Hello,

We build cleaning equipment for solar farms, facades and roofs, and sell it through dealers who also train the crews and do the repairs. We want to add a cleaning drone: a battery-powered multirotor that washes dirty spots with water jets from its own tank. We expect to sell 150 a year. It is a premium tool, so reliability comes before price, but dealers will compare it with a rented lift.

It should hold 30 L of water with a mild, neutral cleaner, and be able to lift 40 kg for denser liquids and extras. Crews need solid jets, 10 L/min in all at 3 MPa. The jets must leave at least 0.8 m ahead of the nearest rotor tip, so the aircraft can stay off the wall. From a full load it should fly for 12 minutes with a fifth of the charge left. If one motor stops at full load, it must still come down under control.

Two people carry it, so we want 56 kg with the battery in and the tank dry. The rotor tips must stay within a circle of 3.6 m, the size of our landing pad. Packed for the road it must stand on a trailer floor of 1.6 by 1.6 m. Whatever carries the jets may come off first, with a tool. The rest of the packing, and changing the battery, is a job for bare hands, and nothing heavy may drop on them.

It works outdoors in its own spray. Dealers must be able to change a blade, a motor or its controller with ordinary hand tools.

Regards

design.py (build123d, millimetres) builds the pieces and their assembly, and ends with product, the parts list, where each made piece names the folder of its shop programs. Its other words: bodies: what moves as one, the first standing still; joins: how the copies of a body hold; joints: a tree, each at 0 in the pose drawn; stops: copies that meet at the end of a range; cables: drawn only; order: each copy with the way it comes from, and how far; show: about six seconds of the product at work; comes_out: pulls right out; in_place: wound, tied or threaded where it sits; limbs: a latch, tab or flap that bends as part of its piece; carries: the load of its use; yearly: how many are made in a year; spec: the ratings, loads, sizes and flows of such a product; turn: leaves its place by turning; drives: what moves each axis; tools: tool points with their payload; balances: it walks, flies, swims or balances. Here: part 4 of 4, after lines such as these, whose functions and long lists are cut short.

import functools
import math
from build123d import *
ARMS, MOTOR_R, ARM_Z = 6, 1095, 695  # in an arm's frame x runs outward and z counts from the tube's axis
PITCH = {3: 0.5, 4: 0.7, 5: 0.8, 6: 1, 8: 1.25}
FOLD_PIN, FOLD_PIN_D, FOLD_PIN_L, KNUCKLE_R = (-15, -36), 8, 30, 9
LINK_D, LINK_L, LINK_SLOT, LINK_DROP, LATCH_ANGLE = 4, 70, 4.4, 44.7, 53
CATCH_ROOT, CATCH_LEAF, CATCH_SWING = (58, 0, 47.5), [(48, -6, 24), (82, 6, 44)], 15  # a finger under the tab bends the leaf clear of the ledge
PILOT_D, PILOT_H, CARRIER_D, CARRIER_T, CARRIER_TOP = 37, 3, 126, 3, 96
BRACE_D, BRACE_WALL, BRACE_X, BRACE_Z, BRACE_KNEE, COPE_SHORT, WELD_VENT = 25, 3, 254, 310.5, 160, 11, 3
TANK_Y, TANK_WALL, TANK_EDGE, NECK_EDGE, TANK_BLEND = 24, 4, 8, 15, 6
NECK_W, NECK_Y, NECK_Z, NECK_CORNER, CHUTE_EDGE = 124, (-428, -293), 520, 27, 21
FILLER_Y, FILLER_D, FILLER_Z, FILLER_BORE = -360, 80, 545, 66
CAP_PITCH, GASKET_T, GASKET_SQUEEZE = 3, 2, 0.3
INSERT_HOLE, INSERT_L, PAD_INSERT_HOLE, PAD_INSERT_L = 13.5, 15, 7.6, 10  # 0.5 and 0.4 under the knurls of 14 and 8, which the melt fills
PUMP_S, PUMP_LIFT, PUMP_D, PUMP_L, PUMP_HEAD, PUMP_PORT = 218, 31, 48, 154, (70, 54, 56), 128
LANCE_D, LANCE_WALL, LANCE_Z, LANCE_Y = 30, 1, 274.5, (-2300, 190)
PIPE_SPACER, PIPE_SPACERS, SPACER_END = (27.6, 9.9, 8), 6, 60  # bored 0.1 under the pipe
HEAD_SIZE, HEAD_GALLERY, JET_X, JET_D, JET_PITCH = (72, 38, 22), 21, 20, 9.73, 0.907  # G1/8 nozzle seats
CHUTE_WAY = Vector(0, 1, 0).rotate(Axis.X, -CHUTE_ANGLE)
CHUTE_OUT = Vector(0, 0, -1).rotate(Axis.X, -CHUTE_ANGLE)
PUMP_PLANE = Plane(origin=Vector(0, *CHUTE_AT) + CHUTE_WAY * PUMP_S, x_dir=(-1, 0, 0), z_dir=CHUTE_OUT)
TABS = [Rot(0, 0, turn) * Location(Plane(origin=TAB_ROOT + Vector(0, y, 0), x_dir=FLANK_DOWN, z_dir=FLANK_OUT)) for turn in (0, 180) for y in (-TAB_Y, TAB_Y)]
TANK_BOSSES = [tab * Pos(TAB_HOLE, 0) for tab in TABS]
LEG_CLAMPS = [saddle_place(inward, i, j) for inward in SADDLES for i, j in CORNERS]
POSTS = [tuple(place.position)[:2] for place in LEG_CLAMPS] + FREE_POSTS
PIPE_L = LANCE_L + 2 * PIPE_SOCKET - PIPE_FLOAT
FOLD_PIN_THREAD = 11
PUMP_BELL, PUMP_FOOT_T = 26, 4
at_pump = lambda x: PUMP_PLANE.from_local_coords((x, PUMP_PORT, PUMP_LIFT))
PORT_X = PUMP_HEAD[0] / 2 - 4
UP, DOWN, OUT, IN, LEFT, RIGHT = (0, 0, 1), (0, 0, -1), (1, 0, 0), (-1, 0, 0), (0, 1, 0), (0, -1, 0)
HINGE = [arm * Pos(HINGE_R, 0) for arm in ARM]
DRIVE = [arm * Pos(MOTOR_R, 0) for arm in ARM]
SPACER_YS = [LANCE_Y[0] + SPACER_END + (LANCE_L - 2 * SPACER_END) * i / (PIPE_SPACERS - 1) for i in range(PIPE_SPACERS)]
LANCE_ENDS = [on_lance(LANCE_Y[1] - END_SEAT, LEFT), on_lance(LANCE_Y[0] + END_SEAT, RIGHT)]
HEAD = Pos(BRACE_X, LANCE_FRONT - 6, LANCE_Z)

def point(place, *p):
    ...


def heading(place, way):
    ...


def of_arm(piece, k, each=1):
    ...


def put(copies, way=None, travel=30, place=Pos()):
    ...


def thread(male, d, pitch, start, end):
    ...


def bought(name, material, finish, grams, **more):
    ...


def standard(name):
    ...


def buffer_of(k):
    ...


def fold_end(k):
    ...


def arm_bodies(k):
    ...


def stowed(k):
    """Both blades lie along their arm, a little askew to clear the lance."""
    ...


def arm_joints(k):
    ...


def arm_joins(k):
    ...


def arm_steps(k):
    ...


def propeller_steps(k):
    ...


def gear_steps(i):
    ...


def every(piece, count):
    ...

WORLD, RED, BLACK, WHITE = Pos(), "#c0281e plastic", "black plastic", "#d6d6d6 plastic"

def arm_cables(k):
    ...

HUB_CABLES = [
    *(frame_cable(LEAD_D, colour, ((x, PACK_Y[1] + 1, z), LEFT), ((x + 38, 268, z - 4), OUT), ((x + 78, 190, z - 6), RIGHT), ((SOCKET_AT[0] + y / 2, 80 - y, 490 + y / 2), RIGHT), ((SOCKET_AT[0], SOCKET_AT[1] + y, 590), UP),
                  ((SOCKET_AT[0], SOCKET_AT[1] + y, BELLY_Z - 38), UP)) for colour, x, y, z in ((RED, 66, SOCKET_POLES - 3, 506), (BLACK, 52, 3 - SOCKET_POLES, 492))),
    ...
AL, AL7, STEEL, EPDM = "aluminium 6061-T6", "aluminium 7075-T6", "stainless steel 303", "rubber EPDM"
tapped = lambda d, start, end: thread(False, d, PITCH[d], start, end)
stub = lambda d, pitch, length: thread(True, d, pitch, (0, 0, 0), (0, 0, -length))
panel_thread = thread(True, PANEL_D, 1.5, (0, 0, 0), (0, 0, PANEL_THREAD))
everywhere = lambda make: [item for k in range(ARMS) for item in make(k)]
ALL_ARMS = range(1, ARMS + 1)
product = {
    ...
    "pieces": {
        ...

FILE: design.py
        "Pump insert": bought("heat-set insert M5 x 10, 8 over its knurl, for a 7.6 hole", "brass", "brass", 2.5, threads=[tapped(5, (0, 0, 0), (0, 0, -PAD_INSERT_L))]),
        "Battery screw": bought("captive star-knob screw M6 x 12, knob 32, with lifting spring", "stainless steel 304", BLACK, 20, threads=[stub(6, PITCH[6], 12)]),
        "Potting": bought("two-part polyurethane potting resin, flame-retardant", "polyurethane", BLACK, 105),
        "Arm connector": bought("keyed sealed power connector 100 V, 70 A, 140 A peak, board socket with angled plug", "brass", "#3c3c3f plastic", 16),
        "Motor fuse": bought("sealed fuse holder with snap-on lid and bolted ceramic fuse 80 A, 150 V DC, carries 90 A for 60 s, opens within 15 s at 160 A, breaks 10 kA", "PA6", BLACK, 45),
        "Pump connector": bought("keyed three-pole panel connector M16, IP67, 250 V 25 A, socket with plug", "PA6", BLACK, 24, threads=[panel_thread]),
        **{piece: bought(f"panel fuse holder M16, IP67, with ceramic fuse 6.3 x 32, {amps} A, 400 V DC, breaks 10 kA", "PA6", BLACK, 14, threads=[panel_thread]) for piece, amps in (("Pump fuse", 20), ("Regulator fuse", 3.15))},
        "Damper": bought("hollow damping ball 18 x 15 for 8 mm holes, silicone 30 Shore A, 0.8 N/mm", "silicone", "black rubber", 1.3),
        "Tube plug": bought("ribbed tube plug 28 x 2", "LDPE", BLACK, 3), "Cable tie": bought("cable tie 4.8 x 160, for outdoor use", "PA6", BLACK, 1),
        "Phase plug": bought("floating three-pole motor plug with foam-faced flange and 5.5 mm bullet contacts, 100 A, 150 A peak", "PA6", BLACK, 12),
        "Slot liner": bought("oval rubber grommet 30 x 16", EPDM, "black rubber", 1), "Tube bung": bought("split grommet 42 for three wires", EPDM, "black rubber", 8),
        "Hinge pin": bought("shoulder screw ISO 7379 8 x 30, M6", "alloy steel 42CrMo4", "nickel", 19, threads=[thread(True, 6, PITCH[6], (0, 0, -FOLD_PIN_L), (0, 0, -FOLD_PIN_L - FOLD_PIN_THREAD))]),
        "Hinge nut": bought("flange nut with nylon insert ISO 7043 M6, class 10", "steel", "zinc steel", 3.6, threads=[tapped(6, (0, 0, 0), (0, 0, 5.7))]),
        "Hinge spring washer": bought("conical spring washer DIN 6796 8, 2.6 free", "stainless spring steel 301", "stainless steel", 3.1),
        "Friction washer": bought("ground friction washer 10.1 x 18 x 1 +-0.01", "phenolic laminate", "#5a4632 plastic", 0.3),
        "Bearing spring": bought("wave spring washer for a 6002 bearing, 120 N at 1.5 mm, 2.5 free", "stainless spring steel 301", "stainless steel", 0.7),
        "Blade spring": bought("wave spring washer 12.5 x 20 of 0.3 strip, 75 N at 1.0 mm, 1.5 free", "stainless spring steel 301", "stainless steel", 0.5),
        "Blade washer": bought("polymer thrust washer 12 x 24 x 1.5", "acetal (POM)", "#3c3c3f plastic", 0.7),
        "Hinge bush": bought("wrapped plain bush 8 x 10 x 10", "bronze", "bronze", 2.3),
        "Clamp dowel": bought("coiled spring pin ISO 8750 6 x 12, 6.13 to 6.4 free", "stainless spring steel 301", "stainless steel", 1.6),
        "Latch pin": bought("half-length grooved pin ISO 8745 5 x 8", STEEL, "stainless steel", 1.2),
        **{piece: standard(name) for name, pieces in {
            "BEARING 6002": ("Bearing outer ring", "Bearing inner ring"), "STANDOFF M3x8": ("Board standoff",), "ISO2338 5x30": ("Buffer pin",), "CLINCH M6": ("Cradle nut",),
            "ORING 10x2": ("Pipe seal",), "ISO4035 M16x1.5": ("Panel nut",), "TAPPING 2.9x6.5": ("Lamp screw",),
            "ISO7380 M3x4": ("Catch screw",), "ISO7380 M3x6": ("Controller screw",), "ISO7380 M3x8": ("Board screw", "Connector screw"), "ISO7380 M3x10": ("Canopy screw",),
            "ISO7380 M4x6": ("Tube screw", "Root stud", "Mount stud"), "ISO7380 M4x10": ("Lower plate screw", "Upper plate screw"), "ISO7380 M4x12": ("Motor screw",), "ISO7380 M5x12": ("Post screw", "Post foot screw", "Saddle screw", "Pump screw"),
            "ISO7380 M5x16": ("Saddle post screw",), "ISO7380 M8x16": ("Tank screw", "Cradle screw"), "ISO7380 M6x12": ("Blade bolt",),
            "ISO4762 M4x16": ("Root pinch screw", "Box screw"), "ISO4762 M4x20": ("Inner pinch screw", "Outer pinch screw"), "ISO4762 M4x25": ("Mount pinch screw",),
            "ISO4762 M4x50": ("Propeller screw",), "ISO4762 M4x70": ("Latch link",), "ISO4762 M5x20": ("Leg cap screw", "Lance clamp screw"), "ISO4762 M6x12": ("Shaft screw",)}.items() for piece in pieces},
    },
    "bodies": {"frame": ["Lower plate-1"], **{body: copies for k in range(ARMS) for body, copies in arm_bodies(k).items()}, "pump rotor": ["Pump rotor-1"], "filler cap": ["Filler cap-1", "Filler gasket-1"]},
    "joins": [
        *everywhere(arm_joins),
        *([c, "Lower plate-1", "press"] for c in every("Board standoff", 4)), *(["Potting-1", c, "glue"] for c in ("Power board-1", "Board tray-1")),
        *([c, "Avionics tray-1", "glue"] for c in ("Flight controller-1", "Radio-1")), *([c, "Upper plate-1", "glue"] for c in every("Satellite receiver", 2)),
        *([c, "Lower plate-1", "glue"] for c in ("Regulator-1", *every("Motor fuse", ARMS))),  # these eleven stick on foam tape
        *([c, plate, "snap"] for c in every("Damper", 4) for plate in ("Upper plate-1", "Avionics tray-1")),
        *([f"Brace-{i + 1}", c, "weld"] for i in (0, 1) for c in (f"Skid-{i + 1}", *of_arm("Tank tab", i, 2))),  # TIG
        *([f"Tube plug-{n}", f"Skid-{(n + 1) // 2}", "press"] for n in (1, 2, 3, 4)),  # held by their ribs, which are not drawn
        *([c, "Skid-2", "tie"] for c in every("Cable tie", 2)),
        *([f"{half}-{n + 1}", f"Skid-{n % 4 // 2 + 1}", "clamp"] for n in range(len(LEG_CLAMPS)) for half in ("Leg cap", "Leg saddle")),
        ["Filler spout-1", "Tank-1", "weld"], ["Drain spout-1", "Tank-1", "weld"], *([c, "Tank-1", "weld"] for c in every("Tank boss", 4) + every("Cradle boss", 4)),  # spin-welded
        ["Pump pad-1", "Tank-1", "weld"],  # hot-plate welded
        *([f"{part} insert-{n}", seat, "press"] for n in (1, 2, 3, 4) for part, seat in (("Tank", f"Tank boss-{n}"), ("Cradle", f"Cradle boss-{n}"), ("Pump", "Pump pad-1"))),  # knurled and set hot
        *([c, "Battery cradle-1", "press"] for c in every("Cradle nut", 2)),
        *([f"{half}-{n}", c, "clamp"] for n in (1, 2) for half in ("Lance clamp", "Lance clamp cap") for c in ("Brace-1", "Lance tube-1")),
        *([c, "Lance tube-1", "glue"] for c in every("Lance end", 2)), ["Lance pipe-1", "Lance end-1", "glue"], *([c, "Lance pipe-1", "press"] for c in every("Pipe spacer", PIPE_SPACERS)),
        ["Suction hose-1", "Outlet elbow-1", "press"], ["Suction hose-1", "Pump-1", "press"],  # push-in fittings with a collet and an O-ring
        ["Pressure hose-1", "Pump-1", "crimp"], ["Pressure hose-1", "Hose union-1", "crimp"],  # the hose has a crimped swivel nut at each end
    ],
    "joints": [
        *everywhere(arm_joints),
        {"name": "pump", "type": "hinge", "on": "frame", "moves": "pump rotor", "at": list(PUMP_PLANE.from_local_coords((0, PUMP_BELL / 2, PUMP_LIFT))), "axis": list(CHUTE_WAY)},
        {"name": "filler cap", "type": "screw", "on": "frame", "moves": "filler cap", "at": [0, FILLER_Y, FILLER_Z], "axis": list(UP), "pitch": CAP_PITCH, "range": [0, 2700], "comes_out": True},
    ],
    "stops": [stop for n in ALL_ARMS for stop in (
        {"joint": f"fold {n}", "at": 0, "between": [f"Outer hinge-{n}", f"Inner hinge-{n}"]}, {"joint": f"fold {n}", "at": fold_end(n - 1), "between": [f"Outer hinge-{n}", buffer_of(n - 1)]},
        *({"joint": f"latch {n}", "at": at, "between": [f"Latch lever-{n}", f"Inner hinge-{n}"]} for at in (0, LATCH_ANGLE)),
        {"joint": f"link {n}", "at": 0, "between": [f"Latch link-{n}", f"Latch lever-{n}"]}, {"joint": f"link {n}", "at": LINK_DROP, "between": [f"Latch link-{n}", f"Outer hinge-{n}"]})],
    "limbs": [{"name": f"catch {n}", "of": f"Latch catch-{n}", "box": [list(p) for p in CATCH_LEAF], "at": point(hinge, *CATCH_ROOT), "axis": heading(hinge, RIGHT), "range": [0, CATCH_SWING]}
              for n, hinge in enumerate(HINGE, 1)],
    "drives": [
        *({"joint": f"rotor {n}", "by": [f"Stator-{n}", f"Magnet ring-{n}"], "rated": 8.8, "peak": 15, "speed": 19800} for n in ALL_ARMS),  # 0.1 N m/A at 88 and 150 A; 3300 rpm
        {"joint": "pump", "by": ["Pump-1", "Pump rotor-1"], "rated": 1, "peak": 1.5, "speed": 36000},
    ],
    "tools": [{"on": "Tank-1", "at": [0, TANK_Y, 300], "payload_kg": 40}],
    "balances": True,  # a propeller lifts 170 N at 2420 rpm and 7.6 N m, and 327 N at 3300 rpm and 15 N m
    # Rails: the pack gives 66.6 V, 210 A in loaded hover with the pump on and 555 A at peak, through two 35 mm2 silicone leads and the anti-spark connector to the power board.
    #   66.6 V: six speed controllers, 33 A each in hover and 90 A at peak, each through its arm connector, an 80 A fuse and two 10 AWG silicone wires;
    #     each feeds its lamp with 12 V, 0.1 A, and its stator with 76 A in hover and 150 A at peak through the phase plug.
    #   66.6 V: pump and its driver, 11 to 13 A behind a 20 A fuse, through the pump connector and a three-core lead whose third core is the pulse-width command.
    #   12 V, 5 A: from the regulator, behind a 3.15 A fuse, to the flight controller, which gives 5 V to the radio and the two satellite receivers.
    # Signals: one lead from the flight controller to each speed controller, one to the pump connector, and one to the power board for the pack's voltage.
    # Each thin lead is a jacketed bundle of supply, ground and signal cores, drawn as one cable
    # There are no brakes or encoders. Stop: the radio disarms the drives, and pulling the battery connector cuts them.
    "cables": [*everywhere(arm_cables), *HUB_CABLES],
    "order": [
        put("Lower plate-1"), put(every("Board standoff", 4), DOWN, 20), put(["Pump connector-1", "Pump fuse-1", "Regulator fuse-1"], DOWN, 50), put(every("Panel nut", 3), UP, 50),
        put(every("Root clamp", ARMS), UP), put(every("Clamp dowel", 4 * ARMS)[::2], DOWN, 15), put(every("Lower plate screw", 4 * ARMS), DOWN, 15),
        {"group": "board", "steps": [put("Power board-1"), put(every("Arm connector", ARMS), UP, 10), put("Board tray-1", DOWN, 15), {"put": ["Potting-1"], "in_place": "poured"}]},
        put("@board", UP, 60), put(every("Board screw", 4), UP, 15), put("Battery connector-1", DOWN, 20), put(every("Connector screw", 2), UP, 15), put("Regulator-1", UP),
        put(every("Spacer post", len(POSTS)), UP), put(every("Post foot screw", 4), DOWN, 15), put(every("Leg saddle", 8), DOWN), put(every("Saddle screw", 16), UP, 15),
        put(every("Saddle post screw", 8), DOWN, 35),
        gear_steps(0), put("@gear 1", DOWN), gear_steps(1), put("@gear 2", DOWN),
        put(every("Leg cap", 8), DOWN), put(every("Leg cap screw", 16), DOWN, 25),
        put(every("Motor fuse", ARMS), UP),
        *everywhere(arm_steps),
        {"group": "roof", "steps": [put("Upper plate-1"), put(every("Damper", 4), UP)]},
        put("@roof", UP), put(every("Clamp dowel", 4 * ARMS)[1::2], UP, 15), put(every("Upper plate screw", 4 * ARMS) + every("Post screw", len(POSTS)), UP, 15),
        put("Avionics tray-1", UP), put(["Flight controller-1", "Radio-1", *every("Satellite receiver", 2)], UP),
        {"group": "drain", "steps": [put("Drain cap-1"), put("Strainer-1", UP), put("Drain gasket-1", UP), put("Outlet elbow-1", DOWN, 12)]},
        {"group": "filler", "steps": [put("Filler cap-1"), put("Filler gasket-1", DOWN)]},
        {"group": "cradle", "steps": [put("Battery cradle-1"), put(every("Cradle nut", 2), DOWN, 10)]},
        {"group": "tank", "steps": [put("Tank-1"), put("Filler spout-1", UP, 10), put("Drain spout-1", DOWN, 10),
                                    *(put(f"{piece}-{n}", UP, 20, place) for piece in ("Tank boss", "Tank insert") for n, place in enumerate(TANK_BOSSES, 1)),
                                    put(every("Cradle boss", 4), UP, 25), put(every("Cradle insert", 4), UP, 20), put("Pump pad-1", CHUTE_OUT, 15), put(every("Pump insert", 4), CHUTE_OUT, 15),
                                    put("@drain", DOWN, 25), put("@filler", UP),
                                    put(["Pump-1", "Pump rotor-1"], CHUTE_OUT), put(every("Pump screw", 4), CHUTE_OUT, 70), {"put": ["Suction hose-1"], "in_place": "threaded"},
                                    put("@cradle", UP, 130), put(every("Cradle screw", 4), UP, 20)]},
        {"put": ["@tank"], "path": [[0, 0, 20], [0, -700, 0]]}, *(put(f"Tank screw-{n}", UP, 20, tab) for n, tab in enumerate(TABS, 1)),
        {"group": "head", "steps": [put("Nozzle head-1"), put(every("Jet", 2), RIGHT, 12), put("Gallery plug-1", OUT, 12), put("Head nipple-1", LEFT, 15)]},
        *({"group": f"end {n}", "steps": [put(f"Lance end-{n}"), put(f"Pipe seal-{n}", DOWN, 40, place)]} for n, place in enumerate(LANCE_ENDS, 1)),
        {"group": "lance", "steps": [put("Lance pipe-1"), *(put(f"Pipe spacer-{n}", RIGHT, SPACER_YS[n - 1] - LANCE_Y[0] + 30) for n in range(PIPE_SPACERS, 0, -1)), put("Lance tube-1", RIGHT, PIPE_L + 40),
                                     put("@end 1", LEFT, 40), put("@end 2", RIGHT, 40), put("Hose union-1", LEFT, 15), put("@head", RIGHT, 15)]},
        {**put(every("Lance clamp", 2), OUT), "turn": {"at": [BRACE_X, 0, BRACE_Z], "axis": list(RIGHT), "angle": 180}},
        {"put": ["@lance"], "path": [[19, 0, 0], [19, 0, -60]]}, put(every("Lance clamp cap", 2), OUT), put(every("Lance clamp screw", 2), OUT),
        {"put": ["Pressure hose-1"], "in_place": "threaded"}, {"put": every("Cable tie", 2), "in_place": "tied"},
        put("Canopy-1", UP, 110), put(every("Canopy screw", 2 * ARMS), UP, 15),
        *everywhere(propeller_steps),
        put("Battery-1", LEFT, 480), put(every("Battery screw", 2), UP, 25),
    ],
    "show": [
        {"light": True, "seconds": 0.3},
        {"move": {**{f"rotor {n}": 1440 * (1 if n % 2 else -1) for n in ALL_ARMS}, "pump": 1440}, "seconds": 3, "steady": True},
        {"move": {f"catch {n}": CATCH_SWING for n in ALL_ARMS}, "seconds": 0.2},
        {"move": {**{f"latch {n}": LATCH_ANGLE for n in ALL_ARMS}, **{j: a for k in range(ARMS) for j, a in stowed(k).items()}}, "seconds": 0.8},
        {"move": {f"fold {k + 1}": fold_end(k) for k in range(ARMS)}, "seconds": 1.2},
        {"move": {f"fold {n}": 0 for n in ALL_ARMS}, "seconds": 1.2},
        {"move": {**{f"latch {n}": 0 for n in ALL_ARMS}, **{j: 0 for k in range(ARMS) for j in stowed(k)}}, "seconds": 0.8},
        {"move": {f"catch {n}": 0 for n in ALL_ARMS}, "seconds": 0.2},
    ],
    "carries": [{"on": ["Tank-1"], "newtons": 400}],
    "spec": {
        "grams": 56000,
        "volts": 66.6,
        # the tank is vented; the lance works at 3 MPa; an arm is rated for 330 N of thrust, at which water and battery weigh double
        "loads": [{"on": "Tank-1", "newtons": 800, "way": list(DOWN)}, {"on": "Battery-1", "newtons": 530, "way": list(DOWN)},
                  {"in": "Tank-1", "bar": 0.05}, {"in": "Lance pipe-1", "bar": 30}, {"in": "Nozzle head-1", "bar": 30}, {"on": "Stator carrier-1", "newtons": 330, "way": list(UP), "at": point(DRIVE[0], 0, 0, CARRIER_TOP)}],
        "flows": [{"of": "water", "bar": 0, "in": [0, FILLER_Y, NECK_Z], "out": list(at_pump(PORT_X - 8)), "bore": 0.7},  # the strainer's slots are the narrowest place
                  {"of": "water", "bar": 30, "in": list(at_pump(8 - PORT_X)), "out": point(HEAD, JET_X, -HEAD_SIZE[1] - 8, 0), "bore": 5}],
    },
}
